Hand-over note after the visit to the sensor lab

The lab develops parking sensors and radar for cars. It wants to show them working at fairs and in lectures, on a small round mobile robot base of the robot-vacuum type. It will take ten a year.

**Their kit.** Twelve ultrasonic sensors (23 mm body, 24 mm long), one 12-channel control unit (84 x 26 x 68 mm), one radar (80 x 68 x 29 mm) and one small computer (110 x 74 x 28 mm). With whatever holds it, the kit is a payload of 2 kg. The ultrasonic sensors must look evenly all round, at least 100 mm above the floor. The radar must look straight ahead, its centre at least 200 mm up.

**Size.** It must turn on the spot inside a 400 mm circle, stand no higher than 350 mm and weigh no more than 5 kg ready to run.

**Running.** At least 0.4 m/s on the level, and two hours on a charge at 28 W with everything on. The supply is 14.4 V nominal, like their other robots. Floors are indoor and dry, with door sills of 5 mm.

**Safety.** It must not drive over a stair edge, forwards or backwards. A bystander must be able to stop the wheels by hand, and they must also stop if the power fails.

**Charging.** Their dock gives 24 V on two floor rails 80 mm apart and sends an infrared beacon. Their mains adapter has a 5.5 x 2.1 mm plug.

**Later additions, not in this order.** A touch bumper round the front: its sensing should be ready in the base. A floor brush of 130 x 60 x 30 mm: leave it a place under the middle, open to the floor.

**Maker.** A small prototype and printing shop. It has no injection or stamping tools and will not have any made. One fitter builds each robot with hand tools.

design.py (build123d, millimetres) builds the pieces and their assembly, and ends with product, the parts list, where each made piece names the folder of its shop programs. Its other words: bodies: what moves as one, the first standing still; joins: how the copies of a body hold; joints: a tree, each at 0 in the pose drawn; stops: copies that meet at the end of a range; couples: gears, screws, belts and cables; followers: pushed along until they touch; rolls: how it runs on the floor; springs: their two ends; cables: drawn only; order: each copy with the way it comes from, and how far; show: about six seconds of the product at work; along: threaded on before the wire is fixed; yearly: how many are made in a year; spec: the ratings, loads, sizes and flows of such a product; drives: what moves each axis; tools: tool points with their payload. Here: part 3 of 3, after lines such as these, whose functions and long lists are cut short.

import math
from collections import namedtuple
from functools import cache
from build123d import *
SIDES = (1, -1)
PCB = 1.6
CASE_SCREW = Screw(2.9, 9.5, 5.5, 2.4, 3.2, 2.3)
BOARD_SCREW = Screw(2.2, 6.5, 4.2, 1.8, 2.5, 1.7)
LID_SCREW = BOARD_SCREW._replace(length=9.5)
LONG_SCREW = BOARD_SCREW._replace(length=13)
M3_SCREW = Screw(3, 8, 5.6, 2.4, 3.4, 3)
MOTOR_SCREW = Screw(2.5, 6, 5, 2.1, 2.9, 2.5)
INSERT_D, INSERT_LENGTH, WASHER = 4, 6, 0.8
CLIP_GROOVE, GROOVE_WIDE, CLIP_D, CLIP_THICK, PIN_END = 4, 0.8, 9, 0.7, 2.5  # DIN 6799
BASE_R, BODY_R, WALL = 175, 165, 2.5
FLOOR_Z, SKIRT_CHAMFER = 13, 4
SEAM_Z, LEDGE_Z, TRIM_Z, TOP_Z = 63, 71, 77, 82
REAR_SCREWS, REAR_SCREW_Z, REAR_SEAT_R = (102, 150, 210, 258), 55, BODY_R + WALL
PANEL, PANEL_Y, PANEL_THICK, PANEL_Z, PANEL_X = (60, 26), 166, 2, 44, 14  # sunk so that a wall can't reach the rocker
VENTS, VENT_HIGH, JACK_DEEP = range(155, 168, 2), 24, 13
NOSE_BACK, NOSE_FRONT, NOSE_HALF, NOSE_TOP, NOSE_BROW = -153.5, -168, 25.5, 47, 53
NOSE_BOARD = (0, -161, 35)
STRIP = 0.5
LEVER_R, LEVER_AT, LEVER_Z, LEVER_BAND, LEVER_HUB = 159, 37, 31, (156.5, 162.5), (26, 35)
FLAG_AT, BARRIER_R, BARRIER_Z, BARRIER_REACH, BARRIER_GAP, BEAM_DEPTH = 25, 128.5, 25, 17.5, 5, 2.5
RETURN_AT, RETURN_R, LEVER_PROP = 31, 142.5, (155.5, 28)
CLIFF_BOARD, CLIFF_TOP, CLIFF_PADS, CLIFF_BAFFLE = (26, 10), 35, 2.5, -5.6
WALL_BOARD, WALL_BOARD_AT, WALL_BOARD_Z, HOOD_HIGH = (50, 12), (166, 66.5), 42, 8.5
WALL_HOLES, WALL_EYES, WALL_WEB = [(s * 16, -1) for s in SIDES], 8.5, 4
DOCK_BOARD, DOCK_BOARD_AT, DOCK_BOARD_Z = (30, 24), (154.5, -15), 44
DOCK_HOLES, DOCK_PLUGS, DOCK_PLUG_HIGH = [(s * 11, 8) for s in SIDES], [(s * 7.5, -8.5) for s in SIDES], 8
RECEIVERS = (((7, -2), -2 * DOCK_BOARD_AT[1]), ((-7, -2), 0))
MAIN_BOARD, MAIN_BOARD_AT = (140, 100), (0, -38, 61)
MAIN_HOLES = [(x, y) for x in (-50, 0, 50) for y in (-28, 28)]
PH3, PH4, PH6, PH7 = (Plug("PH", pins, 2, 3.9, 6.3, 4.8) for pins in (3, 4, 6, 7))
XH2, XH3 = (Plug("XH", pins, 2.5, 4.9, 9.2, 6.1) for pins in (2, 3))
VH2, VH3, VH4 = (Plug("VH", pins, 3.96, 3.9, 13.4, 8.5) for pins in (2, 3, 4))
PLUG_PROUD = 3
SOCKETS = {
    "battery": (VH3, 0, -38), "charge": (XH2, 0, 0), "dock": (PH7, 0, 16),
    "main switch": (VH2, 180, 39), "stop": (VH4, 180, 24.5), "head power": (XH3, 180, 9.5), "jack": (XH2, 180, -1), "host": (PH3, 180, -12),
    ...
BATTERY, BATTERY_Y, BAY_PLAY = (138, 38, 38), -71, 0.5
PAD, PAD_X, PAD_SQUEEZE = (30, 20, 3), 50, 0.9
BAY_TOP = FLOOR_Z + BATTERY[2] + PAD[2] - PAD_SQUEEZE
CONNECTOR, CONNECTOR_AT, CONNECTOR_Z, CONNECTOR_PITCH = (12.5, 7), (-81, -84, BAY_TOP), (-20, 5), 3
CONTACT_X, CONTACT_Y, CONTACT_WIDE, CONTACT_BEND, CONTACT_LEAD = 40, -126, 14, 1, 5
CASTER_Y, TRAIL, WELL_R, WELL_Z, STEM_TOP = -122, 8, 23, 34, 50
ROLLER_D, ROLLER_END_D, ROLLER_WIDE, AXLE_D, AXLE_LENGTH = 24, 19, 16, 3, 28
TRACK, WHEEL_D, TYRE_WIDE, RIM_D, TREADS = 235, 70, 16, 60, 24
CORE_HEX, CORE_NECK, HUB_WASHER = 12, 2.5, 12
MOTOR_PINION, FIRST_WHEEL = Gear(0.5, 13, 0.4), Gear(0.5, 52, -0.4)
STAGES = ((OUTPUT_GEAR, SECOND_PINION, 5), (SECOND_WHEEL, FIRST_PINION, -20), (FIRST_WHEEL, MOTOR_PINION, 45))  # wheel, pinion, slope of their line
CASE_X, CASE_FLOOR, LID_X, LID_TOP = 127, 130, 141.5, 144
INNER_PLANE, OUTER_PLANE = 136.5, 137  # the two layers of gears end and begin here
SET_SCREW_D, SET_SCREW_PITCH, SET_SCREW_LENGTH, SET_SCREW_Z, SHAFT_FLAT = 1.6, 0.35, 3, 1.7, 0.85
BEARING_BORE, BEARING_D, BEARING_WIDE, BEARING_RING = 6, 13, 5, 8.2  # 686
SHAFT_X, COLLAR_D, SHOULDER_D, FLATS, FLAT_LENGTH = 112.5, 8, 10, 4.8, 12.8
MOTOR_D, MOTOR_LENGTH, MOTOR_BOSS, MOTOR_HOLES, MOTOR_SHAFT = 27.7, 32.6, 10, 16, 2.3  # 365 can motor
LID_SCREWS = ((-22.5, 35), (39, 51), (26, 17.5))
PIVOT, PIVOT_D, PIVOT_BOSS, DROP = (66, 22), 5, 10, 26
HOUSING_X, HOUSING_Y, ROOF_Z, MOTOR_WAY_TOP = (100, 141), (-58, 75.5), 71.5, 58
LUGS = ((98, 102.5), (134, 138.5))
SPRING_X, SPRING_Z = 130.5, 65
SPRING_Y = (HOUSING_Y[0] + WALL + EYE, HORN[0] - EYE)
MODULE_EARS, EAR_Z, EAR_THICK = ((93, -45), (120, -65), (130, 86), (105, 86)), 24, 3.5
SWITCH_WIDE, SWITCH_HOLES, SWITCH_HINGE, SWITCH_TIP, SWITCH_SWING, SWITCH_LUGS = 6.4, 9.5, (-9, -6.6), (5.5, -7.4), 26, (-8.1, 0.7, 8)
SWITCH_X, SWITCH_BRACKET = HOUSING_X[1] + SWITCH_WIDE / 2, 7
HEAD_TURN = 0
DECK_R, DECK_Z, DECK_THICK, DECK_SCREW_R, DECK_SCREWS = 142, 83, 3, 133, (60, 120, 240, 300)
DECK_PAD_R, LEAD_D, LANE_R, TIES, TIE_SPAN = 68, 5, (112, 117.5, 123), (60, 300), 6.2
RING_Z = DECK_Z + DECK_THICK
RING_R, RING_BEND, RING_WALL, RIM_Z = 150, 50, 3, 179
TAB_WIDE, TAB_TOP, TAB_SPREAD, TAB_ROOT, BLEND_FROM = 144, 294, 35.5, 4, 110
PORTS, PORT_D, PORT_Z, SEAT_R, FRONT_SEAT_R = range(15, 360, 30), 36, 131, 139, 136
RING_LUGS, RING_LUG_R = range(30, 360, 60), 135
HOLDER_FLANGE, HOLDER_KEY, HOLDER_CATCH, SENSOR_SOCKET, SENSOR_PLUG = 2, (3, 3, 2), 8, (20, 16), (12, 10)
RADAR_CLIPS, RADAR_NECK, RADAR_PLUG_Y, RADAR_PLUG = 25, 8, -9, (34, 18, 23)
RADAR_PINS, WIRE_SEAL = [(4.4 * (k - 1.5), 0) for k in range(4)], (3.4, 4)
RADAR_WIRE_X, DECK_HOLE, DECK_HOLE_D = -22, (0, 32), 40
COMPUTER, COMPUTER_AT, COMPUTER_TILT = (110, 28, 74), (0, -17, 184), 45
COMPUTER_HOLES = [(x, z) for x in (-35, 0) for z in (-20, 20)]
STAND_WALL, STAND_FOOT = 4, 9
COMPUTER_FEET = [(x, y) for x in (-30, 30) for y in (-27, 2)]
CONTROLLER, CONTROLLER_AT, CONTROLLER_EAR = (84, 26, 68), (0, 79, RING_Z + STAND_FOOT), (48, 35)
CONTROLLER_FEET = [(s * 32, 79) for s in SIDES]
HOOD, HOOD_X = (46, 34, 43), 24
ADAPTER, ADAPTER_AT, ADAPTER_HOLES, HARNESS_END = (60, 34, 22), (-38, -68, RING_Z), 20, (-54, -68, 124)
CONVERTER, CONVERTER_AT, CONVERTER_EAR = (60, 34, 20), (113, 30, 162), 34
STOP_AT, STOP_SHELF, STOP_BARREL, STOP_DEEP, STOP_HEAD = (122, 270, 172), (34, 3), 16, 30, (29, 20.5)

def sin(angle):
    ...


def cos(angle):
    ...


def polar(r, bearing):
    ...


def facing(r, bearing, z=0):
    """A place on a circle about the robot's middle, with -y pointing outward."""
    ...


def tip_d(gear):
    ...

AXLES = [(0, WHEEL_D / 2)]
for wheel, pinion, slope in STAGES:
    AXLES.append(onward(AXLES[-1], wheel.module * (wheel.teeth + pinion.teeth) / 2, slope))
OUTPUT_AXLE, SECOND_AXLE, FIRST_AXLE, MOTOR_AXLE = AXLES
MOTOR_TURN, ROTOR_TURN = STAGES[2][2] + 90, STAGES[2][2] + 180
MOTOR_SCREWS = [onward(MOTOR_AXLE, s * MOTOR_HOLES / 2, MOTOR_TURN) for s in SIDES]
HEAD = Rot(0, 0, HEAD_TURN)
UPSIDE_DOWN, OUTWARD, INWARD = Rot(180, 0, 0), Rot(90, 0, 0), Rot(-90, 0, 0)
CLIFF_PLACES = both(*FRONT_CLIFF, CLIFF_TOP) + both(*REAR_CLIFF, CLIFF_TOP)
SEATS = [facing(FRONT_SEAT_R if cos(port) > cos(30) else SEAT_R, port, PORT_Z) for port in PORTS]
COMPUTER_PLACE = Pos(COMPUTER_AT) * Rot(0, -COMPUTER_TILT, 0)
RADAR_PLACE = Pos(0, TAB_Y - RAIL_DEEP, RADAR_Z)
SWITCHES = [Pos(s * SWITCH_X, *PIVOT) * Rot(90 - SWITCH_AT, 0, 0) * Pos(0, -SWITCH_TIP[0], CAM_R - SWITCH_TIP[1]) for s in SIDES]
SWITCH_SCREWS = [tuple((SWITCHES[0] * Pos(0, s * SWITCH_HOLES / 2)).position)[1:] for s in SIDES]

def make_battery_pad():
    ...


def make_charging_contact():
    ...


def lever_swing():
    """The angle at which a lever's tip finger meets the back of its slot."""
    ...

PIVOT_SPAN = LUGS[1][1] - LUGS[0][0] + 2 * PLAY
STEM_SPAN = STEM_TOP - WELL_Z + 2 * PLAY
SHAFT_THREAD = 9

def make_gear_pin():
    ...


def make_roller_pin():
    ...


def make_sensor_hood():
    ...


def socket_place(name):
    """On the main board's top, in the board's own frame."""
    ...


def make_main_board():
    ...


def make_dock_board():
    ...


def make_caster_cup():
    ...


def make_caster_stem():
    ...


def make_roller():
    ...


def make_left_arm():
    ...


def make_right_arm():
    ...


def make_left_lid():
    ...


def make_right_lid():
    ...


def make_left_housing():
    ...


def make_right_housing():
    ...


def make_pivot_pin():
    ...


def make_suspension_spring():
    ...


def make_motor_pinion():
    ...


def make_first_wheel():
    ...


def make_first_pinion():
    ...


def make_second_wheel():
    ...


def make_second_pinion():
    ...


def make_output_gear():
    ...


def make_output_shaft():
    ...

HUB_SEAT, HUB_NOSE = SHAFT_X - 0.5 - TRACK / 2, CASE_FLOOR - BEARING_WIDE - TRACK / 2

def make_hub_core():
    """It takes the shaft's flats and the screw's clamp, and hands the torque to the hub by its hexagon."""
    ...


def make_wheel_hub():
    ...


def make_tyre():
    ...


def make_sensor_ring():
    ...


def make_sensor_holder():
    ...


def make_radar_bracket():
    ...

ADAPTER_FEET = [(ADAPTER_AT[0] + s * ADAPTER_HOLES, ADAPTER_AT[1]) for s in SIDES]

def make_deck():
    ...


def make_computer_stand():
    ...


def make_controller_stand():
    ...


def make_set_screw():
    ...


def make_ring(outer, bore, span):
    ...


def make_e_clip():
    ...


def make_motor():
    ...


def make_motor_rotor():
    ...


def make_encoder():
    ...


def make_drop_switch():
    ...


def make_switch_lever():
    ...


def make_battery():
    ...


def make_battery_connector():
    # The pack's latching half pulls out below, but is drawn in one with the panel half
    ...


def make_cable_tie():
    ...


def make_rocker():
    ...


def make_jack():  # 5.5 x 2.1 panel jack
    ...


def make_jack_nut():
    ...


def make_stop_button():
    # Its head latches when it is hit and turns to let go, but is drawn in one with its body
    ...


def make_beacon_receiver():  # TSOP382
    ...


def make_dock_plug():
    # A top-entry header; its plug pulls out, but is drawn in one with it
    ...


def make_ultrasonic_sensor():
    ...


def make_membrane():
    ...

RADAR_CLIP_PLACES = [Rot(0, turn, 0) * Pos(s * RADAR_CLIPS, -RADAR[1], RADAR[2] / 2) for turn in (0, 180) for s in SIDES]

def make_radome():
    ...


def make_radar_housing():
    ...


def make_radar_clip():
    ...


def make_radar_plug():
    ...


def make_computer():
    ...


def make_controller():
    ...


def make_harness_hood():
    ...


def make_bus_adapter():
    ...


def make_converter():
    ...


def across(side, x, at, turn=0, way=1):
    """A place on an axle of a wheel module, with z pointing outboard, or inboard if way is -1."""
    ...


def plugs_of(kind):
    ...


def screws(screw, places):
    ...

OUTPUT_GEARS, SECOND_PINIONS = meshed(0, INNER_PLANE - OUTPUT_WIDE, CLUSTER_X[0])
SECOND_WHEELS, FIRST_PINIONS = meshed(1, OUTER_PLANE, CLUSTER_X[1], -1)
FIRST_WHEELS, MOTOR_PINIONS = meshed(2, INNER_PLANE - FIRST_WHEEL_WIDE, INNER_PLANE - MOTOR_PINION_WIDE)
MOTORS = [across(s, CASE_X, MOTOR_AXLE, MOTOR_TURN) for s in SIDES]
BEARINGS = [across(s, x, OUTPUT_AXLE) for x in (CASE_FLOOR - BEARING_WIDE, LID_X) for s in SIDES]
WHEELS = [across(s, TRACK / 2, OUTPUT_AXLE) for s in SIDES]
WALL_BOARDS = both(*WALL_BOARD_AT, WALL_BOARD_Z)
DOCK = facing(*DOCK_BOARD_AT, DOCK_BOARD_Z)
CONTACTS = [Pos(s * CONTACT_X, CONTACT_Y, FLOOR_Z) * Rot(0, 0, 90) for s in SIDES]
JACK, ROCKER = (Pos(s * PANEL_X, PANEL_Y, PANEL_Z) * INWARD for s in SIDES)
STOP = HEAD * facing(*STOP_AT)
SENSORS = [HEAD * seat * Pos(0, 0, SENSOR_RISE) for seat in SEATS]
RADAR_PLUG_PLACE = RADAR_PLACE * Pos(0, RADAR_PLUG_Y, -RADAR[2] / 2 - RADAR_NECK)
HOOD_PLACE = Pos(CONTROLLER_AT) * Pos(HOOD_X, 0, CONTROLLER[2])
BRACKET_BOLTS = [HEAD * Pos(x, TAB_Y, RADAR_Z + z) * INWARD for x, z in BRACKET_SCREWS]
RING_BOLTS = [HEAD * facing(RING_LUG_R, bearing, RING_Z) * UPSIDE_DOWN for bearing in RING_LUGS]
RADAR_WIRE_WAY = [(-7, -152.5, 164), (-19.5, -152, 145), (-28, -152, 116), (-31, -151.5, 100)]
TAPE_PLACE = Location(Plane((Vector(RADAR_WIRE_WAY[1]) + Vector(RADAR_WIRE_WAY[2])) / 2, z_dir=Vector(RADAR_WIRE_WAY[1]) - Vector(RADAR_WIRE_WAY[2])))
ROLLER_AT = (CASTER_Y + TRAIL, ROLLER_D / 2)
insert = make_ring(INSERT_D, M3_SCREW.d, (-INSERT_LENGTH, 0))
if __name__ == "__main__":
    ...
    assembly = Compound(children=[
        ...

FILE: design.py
        *[place * Pos(0, 0, PCB) * make_sensor_hood() for place in WALL_BOARDS],  # Sensor hood
        *screws(LONG_SCREW, [place * Pos(*hole, PCB + HOOD_HIGH - 3) for place in WALL_BOARDS for hole in WALL_HOLES]),  # Hood screw
        DOCK * make_dock_board(),  # Dock board-1
        *[DOCK * Pos(*point, PCB) * make_dock_plug() for point in DOCK_PLUGS],  # Dock plug
        *[DOCK * Pos(*point) * Rot(0, 0, turn) * Rot(0, 180, 0) * make_beacon_receiver() for point, turn in RECEIVERS],  # Beacon receiver
        *screws(BOARD_SCREW, [DOCK * Pos(*hole, PCB) for hole in DOCK_HOLES]),  # Dock screw
        Pos(MAIN_BOARD_AT) * make_main_board(),  # Main board-1
        *screws(BOARD_SCREW, [Pos(MAIN_BOARD_AT) * Pos(*hole, PCB) for hole in MAIN_HOLES]),  # Board screw
        *plugs_of(PH3),  # Sensor plug
        *plugs_of(PH4),  # Barrier plug
        *plugs_of(PH7),  # Link plug
        *plugs_of(PH6),  # Wheel plug
        *plugs_of(XH2),  # Charge plug
        *plugs_of(XH3),  # Head plug
        *plugs_of(VH2),  # Power plug
        *plugs_of(VH3),  # Battery plug
        *plugs_of(VH4),  # Stop plug
        Pos(0, BATTERY_Y, FLOOR_Z) * make_battery(),  # Battery-1
        *[Pos(s * PAD_X, BATTERY_Y, BAY_TOP - PAD[2]) * make_battery_pad() for s in SIDES],  # Battery pad
        Pos(CONNECTOR_AT) * make_battery_connector(),  # Battery connector-1
        *[place * make_charging_contact() for place in CONTACTS],  # Charging contact
        *screws(BOARD_SCREW, [place * Pos(0, 0, -STRIP) * UPSIDE_DOWN for place in CONTACTS]),  # Contact screw
        ROCKER * make_rocker(),  # Main switch-1
        JACK * make_jack(),  # Charging jack-1
        JACK * Pos(0, 0, -PANEL_THICK) * UPSIDE_DOWN * make_jack_nut(),  # Jack nut-1
        Pos(0, CASTER_Y) * make_caster_cup(),  # Caster cup-1
        Pos(0, CASTER_Y, WELL_Z) * make_caster_stem(),  # Caster stem-1
        across(1, 0, ROLLER_AT) * make_roller(),  # Roller-1
        across(1, -AXLE_LENGTH / 2, ROLLER_AT) * make_roller_pin(),  # Roller pin-1
        Pos() * make_left_housing(),  # Left housing-1
        Pos() * make_right_housing(),  # Right housing-1
        *screws(CASE_SCREW, [Pos(s * x, y, EAR_Z + EAR_THICK) for s in SIDES for x, y in MODULE_EARS]),  # Module screw
        *[across(s, LUGS[0][0], PIVOT) * make_pivot_pin() for s in SIDES],  # Pivot pin
        *[across(s, LUGS[0][0] + x, PIVOT, 90) * make_e_clip() for x in (PIVOT_SPAN, -CLIP_THICK) for s in SIDES],  # Pivot clip
        Pos(0, CASTER_Y, WELL_Z + STEM_SPAN) * make_e_clip(),  # Caster clip-1
        *[Pos(s * SPRING_X, SPRING_Y[1], SPRING_Z) * OUTWARD * make_suspension_spring() for s in SIDES],  # Suspension spring
        *[place * make_drop_switch() for place in SWITCHES],  # Drop switch
        *[place * make_switch_lever() for place in SWITCHES],  # Switch lever
        *screws(LONG_SCREW, [across(s, HOUSING_X[1] + SWITCH_WIDE, point) for s in SIDES for point in SWITCH_SCREWS]),  # Switch screw
        Pos() * make_left_arm(),  # Left arm-1
        Pos() * make_right_arm(),  # Right arm-1
        Pos() * make_left_lid(),  # Left lid-1
        Pos() * make_right_lid(),  # Right lid-1
        *screws(LID_SCREW, [across(s, LID_TOP, point) for s in SIDES for point in LID_SCREWS]),  # Lid screw
        *[place * make_motor() for place in MOTORS],  # Motor
        *[across(s, CASE_X, MOTOR_AXLE, ROTOR_TURN) * make_motor_rotor() for s in SIDES],  # Motor rotor
        *[place * Pos(0, 0, -MOTOR_LENGTH) * make_encoder() for place in MOTORS],  # Encoder
        *screws(MOTOR_SCREW, [across(s, CASE_FLOOR, point) for s in SIDES for point in MOTOR_SCREWS]),  # Motor screw
        *[across(s, CASE_X, axle) * make_gear_pin() for s in SIDES for axle in (FIRST_AXLE, SECOND_AXLE)],  # Gear pin
        *[place * make_motor_pinion() for place in MOTOR_PINIONS],  # Motor pinion
        *[place * Pos(SHAFT_FLAT + SET_SCREW_LENGTH, 0, SET_SCREW_Z) * Rot(0, 90, 0) * make_set_screw() for place in MOTOR_PINIONS],  # Set screw
        *[place * make_first_wheel() for place in FIRST_WHEELS],  # First wheel
        *[place * make_first_pinion() for place in FIRST_PINIONS],  # First pinion
        *[place * make_second_wheel() for place in SECOND_WHEELS],  # Second wheel
        *[place * make_second_pinion() for place in SECOND_PINIONS],  # Second pinion
        *[place * make_output_gear() for place in OUTPUT_GEARS],  # Output gear
        *[across(s, SHAFT_X, OUTPUT_AXLE) * make_output_shaft() for s in SIDES],  # Output shaft
        *[place * make_ring(BEARING_RING, BEARING_BORE, (0, BEARING_WIDE)) for place in BEARINGS],  # Inner ring
        *[place * make_ring(BEARING_D, BEARING_RING + 0.1, (0, BEARING_WIDE)) for place in BEARINGS],  # Outer ring

        *[place * make_hub_core() for place in WHEELS],  # Hub core
        *[place * make_wheel_hub() for place in WHEELS],  # Wheel hub
        *[place * make_tyre() for place in WHEELS],  # Tyre
        *[place * Pos(0, 0, HUB_SEAT - WASHER) * make_ring(HUB_WASHER, 3.2, (0, WASHER)) for place in WHEELS],  # Hub washer
        *screws(M3_SCREW, [place * Pos(0, 0, HUB_SEAT - WASHER) * UPSIDE_DOWN for place in WHEELS]),  # Hub screw
        HEAD * Pos(0, 0, DECK_Z) * make_deck(),  # Deck-1
        *screws(CASE_SCREW, [HEAD * facing(DECK_SCREW_R, bearing, RING_Z) for bearing in DECK_SCREWS]),  # Deck screw
        *[HEAD * facing(LANE_R[0], bearing, DECK_Z) * make_cable_tie() for bearing in TIES],  # Cable tie
        HEAD * make_sensor_ring(),  # Sensor ring-1
        *[place * insert for place in RING_BOLTS + BRACKET_BOLTS],  # Insert
        *screws(M3_SCREW, [place * Pos(0, 0, DECK_THICK) for place in RING_BOLTS]),  # Ring screw
        STOP * make_stop_button(),  # Stop switch-1
        STOP * Pos(0, 0, -STOP_SHELF[1]) * UPSIDE_DOWN * make_ring(STOP_BARREL + 5, STOP_BARREL, (0, 4)),  # Stop ring-1
        *[HEAD * seat * make_sensor_holder() for seat in SEATS],  # Sensor holder
        *[place * make_ultrasonic_sensor() for place in SENSORS],  # Ultrasonic sensor
        *[place * make_membrane() for place in (SENSORS[0], SENSORS[-1])],  # Bright membrane
        *[place * make_membrane() for place in SENSORS[1:-1]],  # Black membrane
        HEAD * RADAR_PLACE * make_radar_bracket(),  # Radar bracket-1
        *screws(M3_SCREW, [place * Pos(0, 0, RING_WALL) for place in BRACKET_BOLTS]),  # Bracket screw
        HEAD * RADAR_PLACE * make_radar_housing(),  # Radar housing-1
        HEAD * RADAR_PLACE * make_radome(),  # Radome-1
        *[HEAD * RADAR_PLACE * place * make_radar_clip() for place in RADAR_CLIP_PLACES],  # Radar clip
        HEAD * RADAR_PLUG_PLACE * make_radar_plug(),  # Radar plug-1
        HEAD * TAPE_PLACE * make_ring(7, 5.4, (-8, 8)),  # Wire sleeve-1
        HEAD * make_computer_stand(),  # Computer stand-1
        HEAD * COMPUTER_PLACE * make_computer(),  # Computer-1
        *screws(M3_SCREW, [HEAD * COMPUTER_PLACE * Pos(x, STAND_WALL, z) * INWARD for x, z in COMPUTER_HOLES]),  # Computer screw
        HEAD * make_controller_stand(),  # Controller stand-1
        HEAD * Pos(CONTROLLER_AT) * make_controller(),  # Controller-1
        HEAD * HOOD_PLACE * make_harness_hood(),  # Harness hood-1
        *screws(CASE_SCREW, [HEAD * Pos(CONTROLLER_AT) * Pos(s * CONTROLLER_EAR[0], WALL, CONTROLLER_EAR[1]) * INWARD for s in SIDES]),  # Controller screw
        *screws(CASE_SCREW, [HEAD * Pos(*foot, DECK_Z) * UPSIDE_DOWN for foot in COMPUTER_FEET + CONTROLLER_FEET]),  # Stand screw
        HEAD * Pos(ADAPTER_AT) * make_bus_adapter(),  # Bus adapter-1
        *screws(M3_SCREW, [HEAD * Pos(*foot, DECK_Z) * UPSIDE_DOWN for foot in ADAPTER_FEET]),  # Adapter screw
        HEAD * facing(*CONVERTER_AT) * make_converter(),  # Converter-1
        *screws(CASE_SCREW, [HEAD * facing(*CONVERTER_AT) * Pos(s * CONVERTER_EAR, 0, WALL) for s in SIDES]),  # Converter screw
    ])


# Cables

CORE_D = 0.9


def at(place, *point):
    return (place * Pos(*point)).position


def on_head(*points):
    return [at(HEAD, *point) for point in points]


def mouth(name, out=0, aside=0):
    plug = SOCKETS[name][0]
    return at(Pos(MAIN_BOARD_AT) * socket_place(name), aside, -plug.deep - PLUG_PROUD - out, plug.high / 2)


def lead(d, colour, corners, bend=0):
    """A cable along straight runs. Its bends have a little over three diameters' radius, or the radius bend where there is room."""
    corners = [Vector(corner) for corner in corners]
    runs = [b - a for a, b in zip(corners, corners[1:])]
    through = [(corners[0], runs[0].normalized())]
    for corner, a, b in zip(corners[1:], runs, runs[1:]):
        slant = math.tan(math.radians(a.get_angle(b)) / 2)
        back = max(3.15 * d * slant, min(bend * slant, 0.48 * a.length, 0.48 * b.length))
        through += [(corner - a.normalized() * back, a.normalized()), (corner + b.normalized() * back, b.normalized())]
    through.append((corners[-1], runs[-1].normalized()))
    return cable(d, colour, [("frame", point, way) for point, way in through])


def loom(colours, corners, d=CORE_D):
    """Single cores that lie side by side along one way."""
    corners = [Vector(corner) for corner in corners]
    ways = [(b - a).normalized() for a, b in zip(corners, corners[1:])]
    side = ways[0].cross(Vector(0, 0, 1)).normalized()
    shifts = [side]
    for a, b in zip(ways, ways[1:]):
        shifts.append(side - a * (side.dot(b) / (1 + a.dot(b))))
        side = shifts[-1] - b * shifts[-1].dot(b)
    return [lead(d, colour, [corner + shift * (d + 0.1) * (k - (len(colours) - 1) / 2) for corner, shift in zip(corners, [*shifts, side])])
            for k, colour in enumerate(colours)]


def cable(d, colour, through):
    return {"d": d, "finish": f"{colour} rubber", "through": [[body, [round(v, 2) for v in point], [round(v, 3) for v in way]] for body, point, way in through]}


def side_leads(side, s):
    """From the main board to one side's sensors and wheel module."""
    n = SIDES.index(s)
    mirrored = lambda *points: [(s * x, y, z) for x, y, z in points]
    barrier, tangent = facing(BARRIER_R + 10, s * FLAG_AT, BARRIER_Z), Vector(0, -sin(MOTOR_TURN), cos(MOTOR_TURN))
    encoder = at(MOTORS[n], 14, 0, -MOTOR_LENGTH - 4)
    return [
        *loom(("red", "orange", "black"), [mouth(f"{side} bump"), mouth(f"{side} bump", 17), *mirrored((90, -99, 60), (52, -106, 49)), at(barrier, 0, 0, 24), at(barrier, 0, 0, 12)]),
        *loom(("red", "yellow", "black"), [mouth(f"{side} cliff"), mouth(f"{side} cliff", 22), *(at(CLIFF_PLACES[n], CLIFF_PADS, y, z) for y, z in ((22, 7), (0, 7), (0, 0)))]),
        *loom(("red", "green", "black"), [mouth(f"{side} wall"), mouth(f"{side} wall", 8), *mirrored((94, -64, 56)), *(at(WALL_BOARDS[n], 0, y, z) for y, z in ((9, 7), (1, 7), (1, PCB)))]),
        *(lead(CORE_D, colour, [mouth(f"{side} drop", 0, s * k), mouth(f"{side} drop", 12 + k, s * k), *mirrored((89 + k, -62, 68 + k), (SWITCH_X, -62, 65 + k)),
                                at(SWITCHES[n], 0, lug, 16 + k), at(SWITCHES[n], 0, lug, 6.4)]) for colour, k, lug in zip(("black", "blue"), SIDES, SWITCH_LUGS)),
        *loom(("red", "yellow", "black"), [mouth(f"{side} rear cliff"), mouth(f"{side} rear cliff", 30), *(at(CLIFF_PLACES[n + 2], CLIFF_PADS, 0, z) for z in (22, 0))]),
        *(cable(d, colour, [("frame", mouth(f"{side} wheel") + Vector(0, lane, 0), (s, 0, 0)), ("frame", mouth(f"{side} wheel", 15) + Vector(-s * lane, 15, 0), (0, 1, 0)),
                            (f"{side} arm", encoder + tangent * lane, (0, -cos(MOTOR_TURN), -sin(MOTOR_TURN)))])
          for d, colour, lane in ((1.4, "red", -3), (1.4, "black", -1.2), (2.4, "grey", 1.8))),
        lead(1.6, "black" if s > 0 else "red", [mouth("charge", 0, s * XH2.pitch / 2), mouth("charge", 14, s * XH2.pitch / 2), *mirrored(*((CONTACT_X + CONTACT_LEAD, CONTACT_Y, z) for z in (42, FLOOR_Z)))]),
        lead(2, "red", [mouth("main switch", 0, 2 * s), mouth("main switch", 40, 2 * s), at(ROCKER, -3.5 * s, 0, -60), at(ROCKER, -3.5 * s, 0, -17.1)]),
        lead(1.6, "black" if s > 0 else "red", [mouth("jack", 0, s * XH2.pitch / 2), mouth("jack", 40, s * XH2.pitch / 2), at(JACK, -2 * s, 0, -60), at(JACK, -2 * s, 0, -JACK_DEEP)]),
    ]


def battery_leads():
    """Plus, thermistor and minus from the pack to the connector in its bay, and on to the main board."""
    leads = []
    for k, colour in ((1, "red"), (0, "white"), (-1, "black")):
        foot, head = (at(Pos(CONNECTOR_AT), k * CONNECTOR_PITCH, 0, z) for z in CONNECTOR_Z)
        low, turn = foot.Z - 10 + k * CONNECTOR_PITCH, mouth("battery", 11 - k * CONNECTOR_PITCH, -k * VH3.pitch)
        leads += [lead(1.8, colour, [(-BATTERY[0] / 2, foot.Y, low), (foot.X, foot.Y, low), foot]),
                  lead(1.8, colour, [head, (head.X, head.Y, turn.Z), (head.X, turn.Y, turn.Z), turn, mouth("battery", 0, -k * VH3.pitch)])]
    return leads


def sensor_leads():
    """Six leads run round the deck to each of two risers and arch into the harness hood."""
    leads, hood = [], HEAD * HOOD_PLACE
    for riser, ports in ((120, (15, 75, 165, 45, 105, 135)), (240, (345, 285, 195, 315, 255, 225))):
        for lane, port in enumerate(ports):
            column, row = lane % 3 - 1, lane // 3
            r, z, way = LANE_R[lane % 3], RING_Z + LEAD_D / 2 + 0.1 + (LEAD_D + 0.2) * row, 1 if port < riser else -1
            socket, foot = SENSORS[PORTS.index(port)], HEAD * facing(r, riser + way * (4.5 - 3 * row))
            drop = at(socket, 0, SENSOR_SOCKET[0], -SENSOR_SOCKET[1])
            run = [at(HEAD * facing(r, bearing), 0, 0, z) for bearing in range(port + 15 * way, riser, 15 * way)]
            if riser == 120:
                arch = [at(foot, 0, 0, 187 + 6 * (column + row)), at(hood, HOOD[0] / 2, 8 - 5 * column, 27 + 5 * row)]
            else:
                arch = [at(foot, 0, 0, 187 + 5 * column + 6 * row), at(hood, -62, -5.5 * column, 54 + 5.5 * row), *(at(hood, 5.5 * row - 14, -5.5 * column, up) for up in (63 + 5.5 * row, HOOD[2]))]
            leads.append(lead(LEAD_D, "#1c1c1c", [drop, (drop.X, drop.Y, z), *run, at(foot, 0, 0, z), *arch], 32))
    return leads


def radar_wires():
    """Supply and CAN, loosely twisted down the outside and in under the ring."""
    wires = []
    for k, colour in enumerate(("black", "blue", "green", "red")):
        pin, lane = RADAR_PLUG_PLACE * Pos(*RADAR_PINS[k], -RADAR_PLUG[2] - WIRE_SEAL[1]), RADAR_WIRE_X + 1.8 * (1.5 - k)
        twist = [Vector(point) + Vector(cos(90 * k + turn), sin(90 * k + turn), 0) * 1.2 for point, turn in zip(RADAR_WIRE_WAY, (20, 50, 70, -50))]
        under = [(lane - 7, -151.5, TOP_Z + 2), (lane, -141, TOP_Z + 2), (lane, -125, TOP_Z + 2), (lane, -112, RING_Z + 8), (lane, ADAPTER_AT[1] - ADAPTER[1] / 2, RING_Z + 8)]
        wires.append(lead(1.6, colour, on_head(pin.position, at(pin, 0, 0, -3), *twist, *under)))
    return wires


def head_leads():
    converter, computer = HEAD * facing(*CONVERTER_AT), HEAD * COMPUTER_PLACE
    terminal = lambda along: [at(converter, along, CONVERTER[1] / 2 + out, 6) for out in (0, 12)]
    port = lambda along: [at(computer, along, -COMPUTER[1] / 2, -COMPUTER[2] / 2 - out) for out in (10, 24)]
    rise = lambda name, z: [mouth(name), mouth(name, 15), (mouth(name, 15).X, mouth(name, 15).Y, z)]
    below = lambda point, z: (point.X, point.Y, z)
    adapter_x, riser = ADAPTER_AT[0] + ADAPTER[0] / 2, at(HEAD, DECK_HOLE[0] - 11, DECK_HOLE[1] + 7, 0)
    loop = [(HARNESS_END, (0, 0, 1)), ((26, -79, 203), (1, 0, 0)), ((91, -37, 185), (0.45, 0.86, -0.25)), ((92, 26, 173), (-0.42, 0.9, -0.05)),
            ((HOOD_X + HOOD[0] / 2, 76, 177), (-0.93, 0.36, 0.05))]
    return [
        cable(27, "#161616", [("frame", *on_head(point, Vector(way).normalized())) for point, way in loop]),
        *loom(("red", "black"), [*rise("head power", 102), *on_head((56, 24, 102)), below(terminal(15)[1], 102), *terminal(15)[::-1]], 1.8),
        *loom(("red", "red", "yellow", "yellow"), [mouth("stop"), mouth("stop", 12), below(riser, mouth("stop").Z), below(riser, 112), below(STOP.position, 112), at(STOP, 0, 0, -STOP_DEEP)], 1.8),
        lead(2.5, "grey", [*rise("host", 92), *on_head((47, 18, 92), (47, -31, 92)), *port(0)[::-1]]),  # passes under the head's supply
        lead(2.5, "black", [*terminal(0), below(terminal(0)[1], 138), *on_head((60, -50, 138)), *port(22)[::-1]]),
        lead(2.5, "black", [*terminal(-15), below(terminal(-15)[1], 96), *on_head((8, -78, 96), (adapter_x, -78, 96))]),
        lead(3, "black", [*port(-22), *on_head((24, -62, 100), (adapter_x, -62, 100))]),
    ]


def nose_leads():
    pads = Pos(NOSE_BOARD) * Pos(CLIFF_PADS, 0, PCB)
    nose, link = (DOCK * Pos(*point, PCB + DOCK_PLUG_HIGH) for point in DOCK_PLUGS)
    arch, leads = 3.2, []
    for k, colour in enumerate(("red", "red", "black")):
        pin, lane = (3, 1, -5)[k], CORE_D + 0.1
        leads.append(lead(CORE_D, colour, [at(nose, pin, 0, 0), at(nose, pin, 0, arch), at(nose, pin + 2, -6.5 - lane * k, arch), (-20, -170 - lane * k, NOSE_TOP + 1 + lane * k),
                                           (-17, -159, NOSE_TOP + 1 + lane * k), (CLIFF_PADS + 2 * (k - 1), -159, NOSE_TOP + 1 + lane * k), at(pads, 2 * (k - 1), 2, 0)]))
    for k, colour in enumerate(("red", "orange", "yellow", "white", "green", "black")):
        along = 2 * k - 5
        leads.append(lead(CORE_D, colour, [mouth("dock", 0, along - 1), mouth("dock", 14, along - 1), at(link, along, 28, arch), at(link, along, 0, arch), at(link, along, 0, 0)]))
    return leads


# Order of assembly

UP, DOWN, AHEAD, BEHIND = (0, 0, 1), (0, 0, -1), (0, -1, 0), (0, 1, 0)


def copies(name, *numbers):
    return [f"{name}-{n}" for n in numbers]


def put(names, way=None, travel=20, **words):
    step = {"put": names if isinstance(names, list) else [names], **words}
    return step | {"from": [round(v, 4) for v in way], "travel": travel} if way else step


def group(name, *steps):
    return {"group": name, "steps": list(steps)}


def outward(bearing, r=1):
    return (*polar(r, bearing), 0)


def module_steps(side, s):
    n, hand, out, inboard = SIDES.index(s) + 1, side.capitalize(), (s, 0, 0), (-s, 0, 0)
    pair = (2 * n - 1, 2 * n)
    return [
        group(f"{side} motor", put([f"Motor-{n}", f"Motor rotor-{n}", f"Encoder-{n}"]), put(f"Motor pinion-{n}", out), put(f"Set screw-{n}", (0, cos(ROTOR_TURN), sin(ROTOR_TURN)), 8)),
        group(f"{side} first cluster", put(f"First pinion-{n}"), put(f"First wheel-{n}", inboard)),
        group(f"{side} second cluster", put(f"Second pinion-{n}"), put(f"Second wheel-{n}", out)),
        group(f"{side} output", put(f"Output shaft-{n}"), put(f"Output gear-{n}", inboard, 30)),
        group(f"{side} lid", put(f"{hand} lid-1"), put([f"Inner ring-{n + 2}", f"Outer ring-{n + 2}"], inboard)),
        group(f"{side} tyred wheel", put(f"Wheel hub-{n}"), put(f"Hub core-{n}", out), put(f"Tyre-{n}", out)),
        # Pins, bores and teeth take 1 g of lithium grease with PTFE before the lid closes
        group(f"{side} drive", put(f"{hand} arm-1"), put(copies("Gear pin", *pair), out), put([f"Inner ring-{n}", f"Outer ring-{n}"], out),
              put(f"@{side} motor", inboard, 40), put(copies("Motor screw", *pair), out), put(f"@{side} output", out, 35),
              put(f"@{side} first cluster", out), put(f"@{side} second cluster", out), put(f"@{side} lid", out), put(copies("Lid screw", 3 * n - 2, 3 * n - 1, 3 * n), out),
              put(f"@{side} tyred wheel", inboard, 45), put(f"Hub washer-{n}", inboard), put(f"Hub screw-{n}", inboard)),
        group(f"{side} module", put(f"{hand} housing-1"), put(f"@{side} drive", path=[[0, -7.5, 0], [0, 0, -75]]), put(f"Pivot pin-{n}", inboard, 50), put(copies("Pivot clip", n, n + 2), DOWN),
              put([f"Drop switch-{n}", f"Switch lever-{n}"], out), put(copies("Switch screw", *pair), out), put(f"Suspension spring-{n}", UP)),
        put(f"@{side} module", UP, 80), put(copies("Module screw", *range(4 * n - 3, 4 * n + 1)), UP, 60),
    ]


def edge_steps(side, s):
    n = SIDES.index(s) + 1
    return [
        put(f"Light barrier-{n}", UP, 45), put(f"Barrier screw-{n}", UP, 45), put(f"Return spring-{n}", outward(s * RETURN_AT), 25),
        put(f"{side.capitalize()} lever-1", outward(s * (RETURN_AT - 2)), 30), put(f"Lever pin-{n}", DOWN, 35),
        put(copies("Cliff board", n, n + 2), UP, 35), group(f"{side} wall sensor", put(f"Wall board-{n}"), put(f"Sensor hood-{n}", UP)),
        put(f"@{side} wall sensor", outward(s * WALL_BOARD_AT[1])), put(copies("Hood screw", 2 * n - 1, 2 * n), UP, 30),
    ]


def head_steps():
    front, back = outward(HEAD_TURN), outward(HEAD_TURN, -1)
    membranes = ["Bright membrane-1", *copies("Black membrane", *range(1, 11)), "Bright membrane-2"]
    sensors = [step for n, port in enumerate(PORTS, 1) for step in (
        put(f"Sensor holder-{n}", outward(port + HEAD_TURN, -1)), put([f"Ultrasonic sensor-{n}", membranes[n - 1]], outward(port + HEAD_TURN, -1), 45))]
    return [
        group("bracket", put("Radar bracket-1"), put(copies("Insert", 7, 8, 9, 10), back)),
        group("ring", put("Sensor ring-1"), put(copies("Insert", *range(1, 7)), DOWN), put("Stop switch-1", UP, 40), put("Stop ring-1", path=[[0, 0, -32], list(outward(STOP_AT[1] + HEAD_TURN, -40)), [0, 0, -70]]),
              *sensors, put("@bracket", front), put(copies("Bracket screw", 1, 2, 3, 4), back),
              put("Converter-1", UP, 30), put(copies("Converter screw", 1, 2), UP)),
        group("computer", put("Computer stand-1"), put("Computer-1", front, 30), put(copies("Computer screw", 1, 2, 3, 4), back)),
        group("controller", put("Controller stand-1"), put("Controller-1", UP, 50), put(copies("Controller screw", 1, 2), back), put("Harness hood-1", UP, 25)),
        group("head", put("Deck-1"), put("@ring", UP), put(copies("Ring screw", *range(1, 7)), DOWN), put("Bus adapter-1", UP, 210), put(copies("Adapter screw", 1, 2), DOWN),
              put("@computer", UP, 210), put("@controller", UP, 210), put(copies("Stand screw", *range(1, 7)), DOWN), put(copies("Cable tie", 1, 2), in_place="tied")),
        put("@head", UP), put(copies("Deck screw", 1, 2, 3, 4), UP, 100),
        put(["Radar housing-1", "Radome-1", *copies("Radar clip", 1, 2, 3, 4)], front, 35), put("Radar plug-1", DOWN, 14), put("Wire sleeve-1", in_place="threaded"),
    ]


HANDS = (("left", 1), ("right", -1))
PLUG_NAMES = {PH3: "Sensor plug", PH4: "Barrier plug", PH7: "Link plug", PH6: "Wheel plug", XH2: "Charge plug", XH3: "Head plug", VH2: "Power plug", VH3: "Battery plug", VH4: "Stop plug"}
MAIN_PLUGS = [f"{name}-{n + 1}" for kind, name in PLUG_NAMES.items() for n in range(sum(plug == kind for plug, *_ in SOCKETS.values()))]
ORDER = [
    group("rear wall", put("Rear wall-1"), put(["Main switch-1", "Charging jack-1"], BEHIND, 30), put("Jack nut-1", AHEAD)),
    put("Chassis-1"), put("@rear wall", BEHIND, 190), *(put(f"Rear screw-{n}", outward(bearing)) for n, bearing in enumerate(REAR_SCREWS, 1)),
    put("Caster stem-1", DOWN, 45), put("Caster clip-1", (-1, 0, 0)),
    group("caster", put("Caster cup-1"), put("Roller-1", DOWN, 25), put("Roller pin-1", (1, 0, 0), 40)), put("@caster", DOWN, 30),
    *(step for hand in HANDS for step in edge_steps(*hand)),
    put("Leaf spring-1", AHEAD), put(copies("Leaf screw", 1, 2), AHEAD),
    group("nose", put("Nose block-1"), put("Cliff board-5", BEHIND, 25), put("Nose clip-1", AHEAD)), put("@nose", AHEAD, 30), put(copies("Nose screw", 1, 2), DOWN),
    group("dock board", put("Dock board-1"), put(copies("Dock plug", 1, 2), UP), put(copies("Beacon receiver", 1, 2), DOWN)),
    put("@dock board", outward(DOCK_BOARD_AT[1]), 30), put(copies("Dock screw", 1, 2), UP, 30),
    put(copies("Charging contact", 1, 2), DOWN), put(copies("Contact screw", 1, 2), DOWN),
    *(step for hand in HANDS for step in module_steps(*hand)),
    group("main board", put("Main board-1"), put(MAIN_PLUGS, UP)), put("@main board", UP), put(copies("Board screw", *range(1, 7)), UP),
    put(["Battery connector-1", *copies("Battery pad", 1, 2)], DOWN, 50), put("Battery-1", DOWN, 45), put("Bottom cover-1", DOWN), put(copies("Bottom screw", *range(1, 7)), DOWN),
    put("Top cover-1", UP, 25), put(copies("Cover screw", *range(1, 7)), UP), put("Trim ring-1", UP),
    *head_steps(),
]


# Pieces

def made(name, material, finish, **words):
    return {name: {"folder": name.lower().replace(" ", "_"), "material": material, "finish": finish, **words}}


def bought(name, what, finish, material, grams, **words):
    return {name: {"bought": what, "finish": finish, "material": material, "grams": grams, **words}}


def tapped(d, pitch, start, end):
    return {"male": False, "d": d, "pitch": pitch, "from": list(start), "to": list(end)}


BLACK, GREY = "#18191a plastic", "#3a3c3e plastic"
MOTOR = "brushed DC motor 365, 12 V 8000 rpm, 0.6 A running, 2.5 A stalled, with two-channel Hall encoder"
SENSOR = "ultrasonic parking sensor 12 V 48 kHz with keyed plug"
MICROSWITCH = "lever microswitch Omron SS-5GL, 30 V 3 A"
RADAR_UNIT = "automotive radar 77 GHz 12 V 4.5 W with CAN"
PIECES = {}
for entry in (
    *(made(name, "PA12", BLACK) for name in ("Chassis", "Top cover", "Rear wall", "Bottom cover", "Nose block", "Left lever", "Right lever", "Sensor hood", "Caster cup",
                                             "Left arm", "Right arm", "Left lid", "Right lid", "Sensor holder", "Radar bracket", "Computer stand", "Controller stand")),
    *(made(name, "PA12", GREY) for name in ("Left housing", "Right housing", "Wheel hub")),
    made("Trim ring", "ABS", "#4a3f35 paint"), made("Sensor ring", "PA12", "#e9e9e6 paint"), made("Deck", "ABS", BLACK), made("Tyre", "rubber NR", "#2c2c2c rubber"), made("Battery pad", "foam", "#2c2c2c rubber"),
    made("Nose clip", "stainless steel 304", "stainless steel", flexible=True), made("Leaf spring", "stainless spring steel 301", "stainless steel", flexible=True),
    made("Charging contact", "phosphor bronze", "nickel"), made("Roller", "acetal (POM)", "white plastic"),
    *(made(name, "stainless steel 303", "stainless steel") for name in ("Lever pin", "Pivot pin", "Gear pin", "Caster stem", "Roller pin")),
    made("Output shaft", "stainless steel 303", "stainless steel", threads=[tapped(3, 0.5, (0, 0, 0), (0, 0, SHAFT_THREAD))]),
    *(made(name, "spring steel", "steel") for name in ("Return spring", "Suspension spring")),
    *(made(name, "brass C360", "brass") for name in ("First pinion", "Second pinion", "Hub core")),
    made("Motor pinion", "brass C360", "brass", threads=[tapped(SET_SCREW_D, SET_SCREW_PITCH, (tip_d(MOTOR_PINION) / 2, 0, SET_SCREW_Z), (SHAFT_FLAT, 0, SET_SCREW_Z))]),
    *(made(name, "acetal (POM)", "white plastic") for name in ("First wheel", "Second wheel", "Output gear")),
    *(made(name, "FR4", "#17663f plastic") for name in ("Main board", "Cliff board", "Wall board", "Dock board")),
    *({f"{use} screw": {"bought": what} for use in uses} for what, uses in (
        ("TAPPING 2.9x9.5", ("Cover", "Rear", "Bottom", "Nose", "Module", "Deck", "Controller", "Stand", "Converter")), ("TAPPING 2.2x6.5", ("Leaf", "Dock", "Board", "Contact")),
        ("TAPPING 2.2x9.5", ("Barrier", "Lid")), ("TAPPING 2.2x13", ("Hood", "Switch")), ("ISO4026 M1.6x3", ("Set",)),
        ("ISO7045 M2.5x6", ("Motor",)), ("ISO7045 M3x8", ("Hub", "Ring", "Bracket", "Computer", "Adapter")))),
    {"Insert": {"bought": "INSERT M3x6"}, "Pivot clip": {"bought": "DIN6799 4"}, "Caster clip": {"bought": "DIN6799 4"},
     "Inner ring": {"bought": "BEARING 686"}, "Outer ring": {"bought": "BEARING 686"},
     "Main switch": {"bought": "SWITCH rocker", "finish": "black plastic"}, "Charging jack": {"bought": "JACK 5.5x2.1"}, "Jack nut": {"bought": "ISO4035 M8x1"}},
    bought("Stop switch", "emergency stop button 16 mm with red 29 mm mushroom, latching, two opening contacts 30 V 5 A", "red plastic", "PA6", 23,
           threads=[tapped(STOP_BARREL, 1, (0, 0, 0), (0, 0, -12)) | {"male": True}]),
    bought("Stop ring", "locking ring M16 x 1", BLACK, "PA6", 0.7, threads=[tapped(STOP_BARREL, 1, (0, 0, 0), (0, 0, 4))]),
    bought("Hub washer", "penny washer 3.2 x 12 x 0.8", "zinc steel", "steel", 0.7),
    bought("Motor", MOTOR, "zinc steel", "steel", 40, threads=[tapped(2.5, 0.45, (s * MOTOR_HOLES / 2, 0, 0), (s * MOTOR_HOLES / 2, 0, -4)) for s in SIDES]),
    bought("Motor rotor", MOTOR, "blackened steel", "steel", 22), bought("Encoder", MOTOR, "#17663f plastic", "FR4", 3),
    bought("Drop switch", MICROSWITCH, BLACK, "PBT-GF30", 2), bought("Switch lever", MICROSWITCH, "stainless steel", "stainless steel", 0.2),
    bought("Light barrier", "slotted light barrier 3.3 V with lead", BLACK, "PC", 2),
    bought("Battery", "lithium-ion battery pack 4S2P 14.4 V 5.2 Ah with protection circuit and thermistor", "#2a62c4 plastic", "PVC", 400),
    *(bought(name, f"JST {kind.series} side-entry header and plug, {kind.pins} pins", "white plastic", "PA6", kind.pins * kind.pitch / 6) for kind, name in PLUG_NAMES.items()),
    bought("Battery connector", "Molex Micro-Fit 3.0 panel plug with latching receptacle, 3 pins, 5 A", BLACK, "PA6", 3), bought("Cable tie", "cable tie 100 x 2.5", BLACK, "PA6", 0.3),
    bought("Dock plug", "JST PH top-entry header and plug, 6 pins", "white plastic", "PA6", 1), bought("Beacon receiver", "infrared receiver TSOP38238, 3.3 V", BLACK, "PC", 0.3),
    bought("Ultrasonic sensor", SENSOR, BLACK, "PBT-GF30", 15), bought("Bright membrane", SENSOR, "#b9b9c0 paint", "aluminium", 3), bought("Black membrane", SENSOR, "#222220 paint", "aluminium", 3),
    bought("Radome", RADAR_UNIT, BLACK, "PBT-GF30", 45), bought("Radar housing", RADAR_UNIT, "#55565a paint", "aluminium", 115), bought("Radar clip", RADAR_UNIT, "stainless steel", "stainless steel", 1),
    bought("Radar plug", "sealed automotive plug, 8 pins, with latch", BLACK, "PA6-GF30", 12), bought("Wire sleeve", "heat-shrink sleeve 7 x 16", "black rubber", "TPE", 0.3),
    bought("Computer", "fanless single-board computer in its case, 5 V 10 W", "#232422 paint", "aluminium", 300, threads=[tapped(3, 0.5, (x, 0, z), (x, -6, z)) for x, z in COMPUTER_HOLES]),
    bought("Controller", "ultrasonic sensor control unit, 12 channels, 12 V 5 W with CAN", BLACK, "PBT-GF30", 140),
    bought("Harness hood", "automotive lever plug, 48 pins, with hood", BLACK, "PA6-GF30", 60),
    bought("Bus adapter", "USB to CAN adapter, two channels, 12 V feed-through, with harness plug", BLACK, "ABS", 80,
           threads=[tapped(3, 0.5, (s * ADAPTER_HOLES, 0, 0), (s * ADAPTER_HOLES, 0, 7)) for s in SIDES]),
    bought("Converter", "DC converter 9 to 18 V in, 12 V 1.5 A and 5 V 3 A out, finned case", "#1b1b1c paint", "aluminium", 85),
):
    PIECES |= entry


# Mechanism

BODIES = {"frame": ["Chassis-1"], "caster": ["Caster cup-1", "Caster stem-1", "Roller pin-1", "Caster clip-1"], "roller": ["Roller-1"]}
JOINTS = [{"name": "caster swivel", "type": "hinge", "on": "frame", "moves": "caster", "at": [0, CASTER_Y, WELL_Z + 8], "axis": UP},
          {"name": "caster roller", "type": "hinge", "on": "caster", "moves": "roller", "at": [0, *ROLLER_AT], "axis": [1, 0, 0]}]
# The sensor holders' glue is a transfer tape, as in a car's bumper: a blade parts it
# The hub screws (0.6 N m), motor screws and set screws take thread-locking compound, which has no join of its own
JOINS = [["Trim ring-1", "Top cover-1", "glue"], ["Nose clip-1", "Nose block-1", "snap"], ["Main switch-1", "Rear wall-1", "snap"],
         ["Caster cup-1", "Caster stem-1", "snap"], ["Roller pin-1", "Caster cup-1", "press"], ["Radar housing-1", "Radar bracket-1", "snap"],
         ["Radar plug-1", "Radome-1", "snap"], ["Harness hood-1", "Controller-1", "snap"], ["Battery connector-1", "Chassis-1", "snap"],
         *([pad, "Chassis-1", "glue"] for pad in copies("Battery pad", 1, 2)), *([tie, "Deck-1", "tie"] for tie in copies("Cable tie", 1, 2)),
         *([board, "Chassis-1", "snap"] for board in copies("Cliff board", 1, 2, 3, 4)), *([plug, "Main board-1", "solder"] for plug in MAIN_PLUGS),
         *([part, "Dock board-1", "solder"] for part in copies("Dock plug", 1, 2) + copies("Beacon receiver", 1, 2)),
         *([f"Insert-{n}", "Sensor ring-1" if n <= len(RING_LUGS) else "Radar bracket-1", "press"] for n in range(1, 11)),
         *(join for n in range(1, len(PORTS) + 1) for join in ([f"Sensor holder-{n}", "Sensor ring-1", "glue"], [f"Ultrasonic sensor-{n}", f"Sensor holder-{n}", "snap"]))]
STOPS, COUPLES, FOLLOWERS, SPRINGS, DRIVES = [], [], [], [], []

for n, (side, s) in enumerate(HANDS, 1):
    hand, pair, swing = side.capitalize(), (2 * n - 1, 2 * n), s * lever_swing()
    arm, housing, lever = f"{hand} arm-1", f"{hand} housing-1", f"{hand} lever-1"
    BODIES |= {
        f"{side} arm": [arm, f"{hand} lid-1", f"Motor-{n}", f"Encoder-{n}", *copies("Outer ring", n, n + 2), *copies("Gear pin", *pair), *copies("Motor screw", *pair),
                        *copies("Lid screw", 3 * n - 2, 3 * n - 1, 3 * n)],
        f"{side} wheel": [f"Wheel hub-{n}", f"Hub core-{n}", f"Tyre-{n}", f"Output shaft-{n}", f"Output gear-{n}", *copies("Inner ring", n, n + 2), f"Hub washer-{n}", f"Hub screw-{n}"],
        f"{side} second cluster": [f"Second pinion-{n}", f"Second wheel-{n}"], f"{side} first cluster": [f"First pinion-{n}", f"First wheel-{n}"],
        f"{side} rotor": [f"Motor rotor-{n}", f"Motor pinion-{n}", f"Set screw-{n}"], f"{side} lever": [lever], f"{side} switch": [f"Switch lever-{n}"],
    }
    train = [f"{side} {name}" for name in ("wheel", "second cluster", "first cluster", "rotor")]
    JOINTS += [
        {"name": f"{side} suspension", "type": "hinge", "on": "frame", "moves": f"{side} arm", "at": [s * TRACK / 2, *PIVOT], "axis": [1, 0, 0], "range": [0, DROP], "lifted": True},
        *({"name": name, "type": "hinge", "on": f"{side} arm", "moves": name, "at": [s * INNER_PLANE, *axle], "axis": [1, 0, 0]} for name, axle in zip(train, AXLES)),
        {"name": f"{side} lever", "type": "hinge", "on": "frame", "moves": f"{side} lever", "at": [*polar(LEVER_R, s * LEVER_AT), LEVER_Z], "axis": DOWN, "range": sorted((0, swing))},
        {"name": f"{side} switch", "type": "hinge", "on": "frame", "moves": f"{side} switch", "at": list(at(SWITCHES[n - 1], 0, *SWITCH_HINGE)), "axis": [-1, 0, 0], "range": [0, SWITCH_SWING]},
    ]
    COUPLES += [{"follows": follower, "drive": driver, "ratio": -wheel.teeth / pinion.teeth, "between": [f"{small}-{n}", f"{large}-{n}"]}
                for driver, follower, (wheel, pinion, _), (large, small) in zip(train, train[1:], STAGES, (("Output gear", "Second pinion"), ("Second wheel", "First pinion"), ("First wheel", "Motor pinion")))]
    FOLLOWERS += [{"joint": f"{side} switch", "between": [f"Switch lever-{n}", f"{hand} lid-1"], "toward": 1}]
    STOPS += [{"joint": f"{side} suspension", "at": end, "between": [arm, housing]} for end in (0, DROP)]
    STOPS += [{"joint": f"{side} lever", "at": end, "between": [lever, "Chassis-1"]} for end in (0, swing)]
    SPRINGS += [
        {"copy": f"Suspension spring-{n}", "from": ["frame", [s * SPRING_X, SPRING_Y[0], SPRING_Z]], "to": [f"{side} arm", [s * SPRING_X, SPRING_Y[1], SPRING_Z]]},
        {"copy": f"Return spring-{n}", "from": ["frame", [*polar(RETURN_R, s * RETURN_AT), LEVER_Z]], "to": [f"{side} lever", [*polar(LEVER_BAND[0], s * RETURN_AT), LEVER_Z]]},
    ]
    JOINS += [[f"{a}-{n}", f"{b}-{n}", "press"] for a, b in (("First wheel", "First pinion"), ("Second wheel", "Second pinion"), ("Output gear", "Output shaft"), ("Hub core", "Wheel hub"), ("Tyre", "Wheel hub"))]
    JOINS += [[f"Lever pin-{n}", "Chassis-1", "press"], *([pin, arm, "press"] for pin in copies("Gear pin", *pair))]
    # 7 mN m running and 25 mN m at the driver's 1.8 A limit, through 58.7 to 1 at 73%; 8000 rpm gives 135 at the wheel
    # The controller speeds up at 1 m/s2 at most, which keeps the caster on the floor with the full payload; the peak is for sills and stops
    DRIVES += [{"joint": f"{side} wheel", "by": [f"Motor-{n}", f"Motor rotor-{n}"], "rated": 0.3, "peak": 1.0, "speed": 810, "brake": False}]

product = {
    "name": "Round radar and ultrasonic sensor robot",
    "yearly": 10,
    "pieces": PIECES,
    "bodies": BODIES,
    "joins": JOINS,
    "joints": JOINTS,
    "stops": STOPS,
    "couples": COUPLES,
    "followers": FOLLOWERS,
    "springs": SPRINGS,
    "drives": DRIVES,
    "rolls": {"along": AHEAD, "wheels": [["left wheel", "Tyre-1"], ["right wheel", "Tyre-2"], ["caster roller", "Roller-1"]]},
    "tools": [{"on": "Deck-1", "at": [0, 0, RING_Z], "payload_kg": 2}],
    # Supply rails
    #   14.4 V, 5 A fused: battery > connector in its bay > main switch > main board
    #   24 V 2 A from a dock's two contacts or a mains adapter's jack > a diode each > LT3652HV charger, 16.75 V 1.5 A, with timer > fuse > battery
    #     the pack's thermistor goes to the charger, which stops outside 0 to 40 C whether the robot is on or off; the processor reads its state and can halt it
    #   14.4 V motor rail, 3.6 A peak: main board > first contact of the stop button > two DRV8870 bridges, pulsed down to the motors' 12 V and limited to 1.8 A each
    #   brake relays: held in through the second contact of the stop button; when it opens or the power fails, they drop and short both motors
    #   5 V 1 A and 3.3 V 0.6 A: step-down and regulator on the main board, for processor, gyroscope, radio and edge sensors
    #   14.4 V head branch, 3 A fused, shed by the processor on the dock or a low pack > converter > 12 V 1.5 A for radar and ultrasonic controller, 5 V 3 A for the computer
    # Loads and inputs
    #   each motor and its encoder: its bridge and a timer's two quadrature inputs, by two motor cores and a four-core encoder lead; shorting the motor is the only brake
    #   wall and cliff boards: by three cores each, to the pulsed lamp line and an analogue input; lit less dark is the echo, and no echo is a cliff
    #   light barriers: processor inputs, by three cores each; drop switches: by two, open when a wheel hangs
    #   nose cliff board > dock board with its two beacon receivers > main board; computer: serial lead to the main board, USB to the bus adapter
    #   radar: four wires to the bus adapter; controller: the braided harness; twelve sensors: a sleeved lead each to the hood
    #   the harness and the encoder, sensor, serial, USB and converter leads hold several cores, but are drawn as one sheath each
    "cables": [*(wire for hand in HANDS for wire in side_leads(*hand)), *battery_leads(), *nose_leads(), *head_leads(), *sensor_leads(), *radar_wires()],
    "order": ORDER,
    "show": [{"move": {"roll": 300}, "seconds": 1.6}, {"move": {"left lever": lever_swing(), "right lever": -lever_swing()}, "seconds": 0.3},
             {"move": {"caster swivel": 180, "left lever": 0, "right lever": 0}, "seconds": 0.6}, {"move": {"roll": 0}, "seconds": 1.6}, {"move": {"caster swivel": 360}, "seconds": 0.5},
             *({"move": {"left suspension": drop, "right suspension": drop}, "seconds": 0.8} for drop in (DROP, 0))],
    "spec": {"size": [2 * BASE_R, None, TAB_TOP], "grams": 4200, "volts": 14.4, "watts": 28, "run_hours": 2},
}
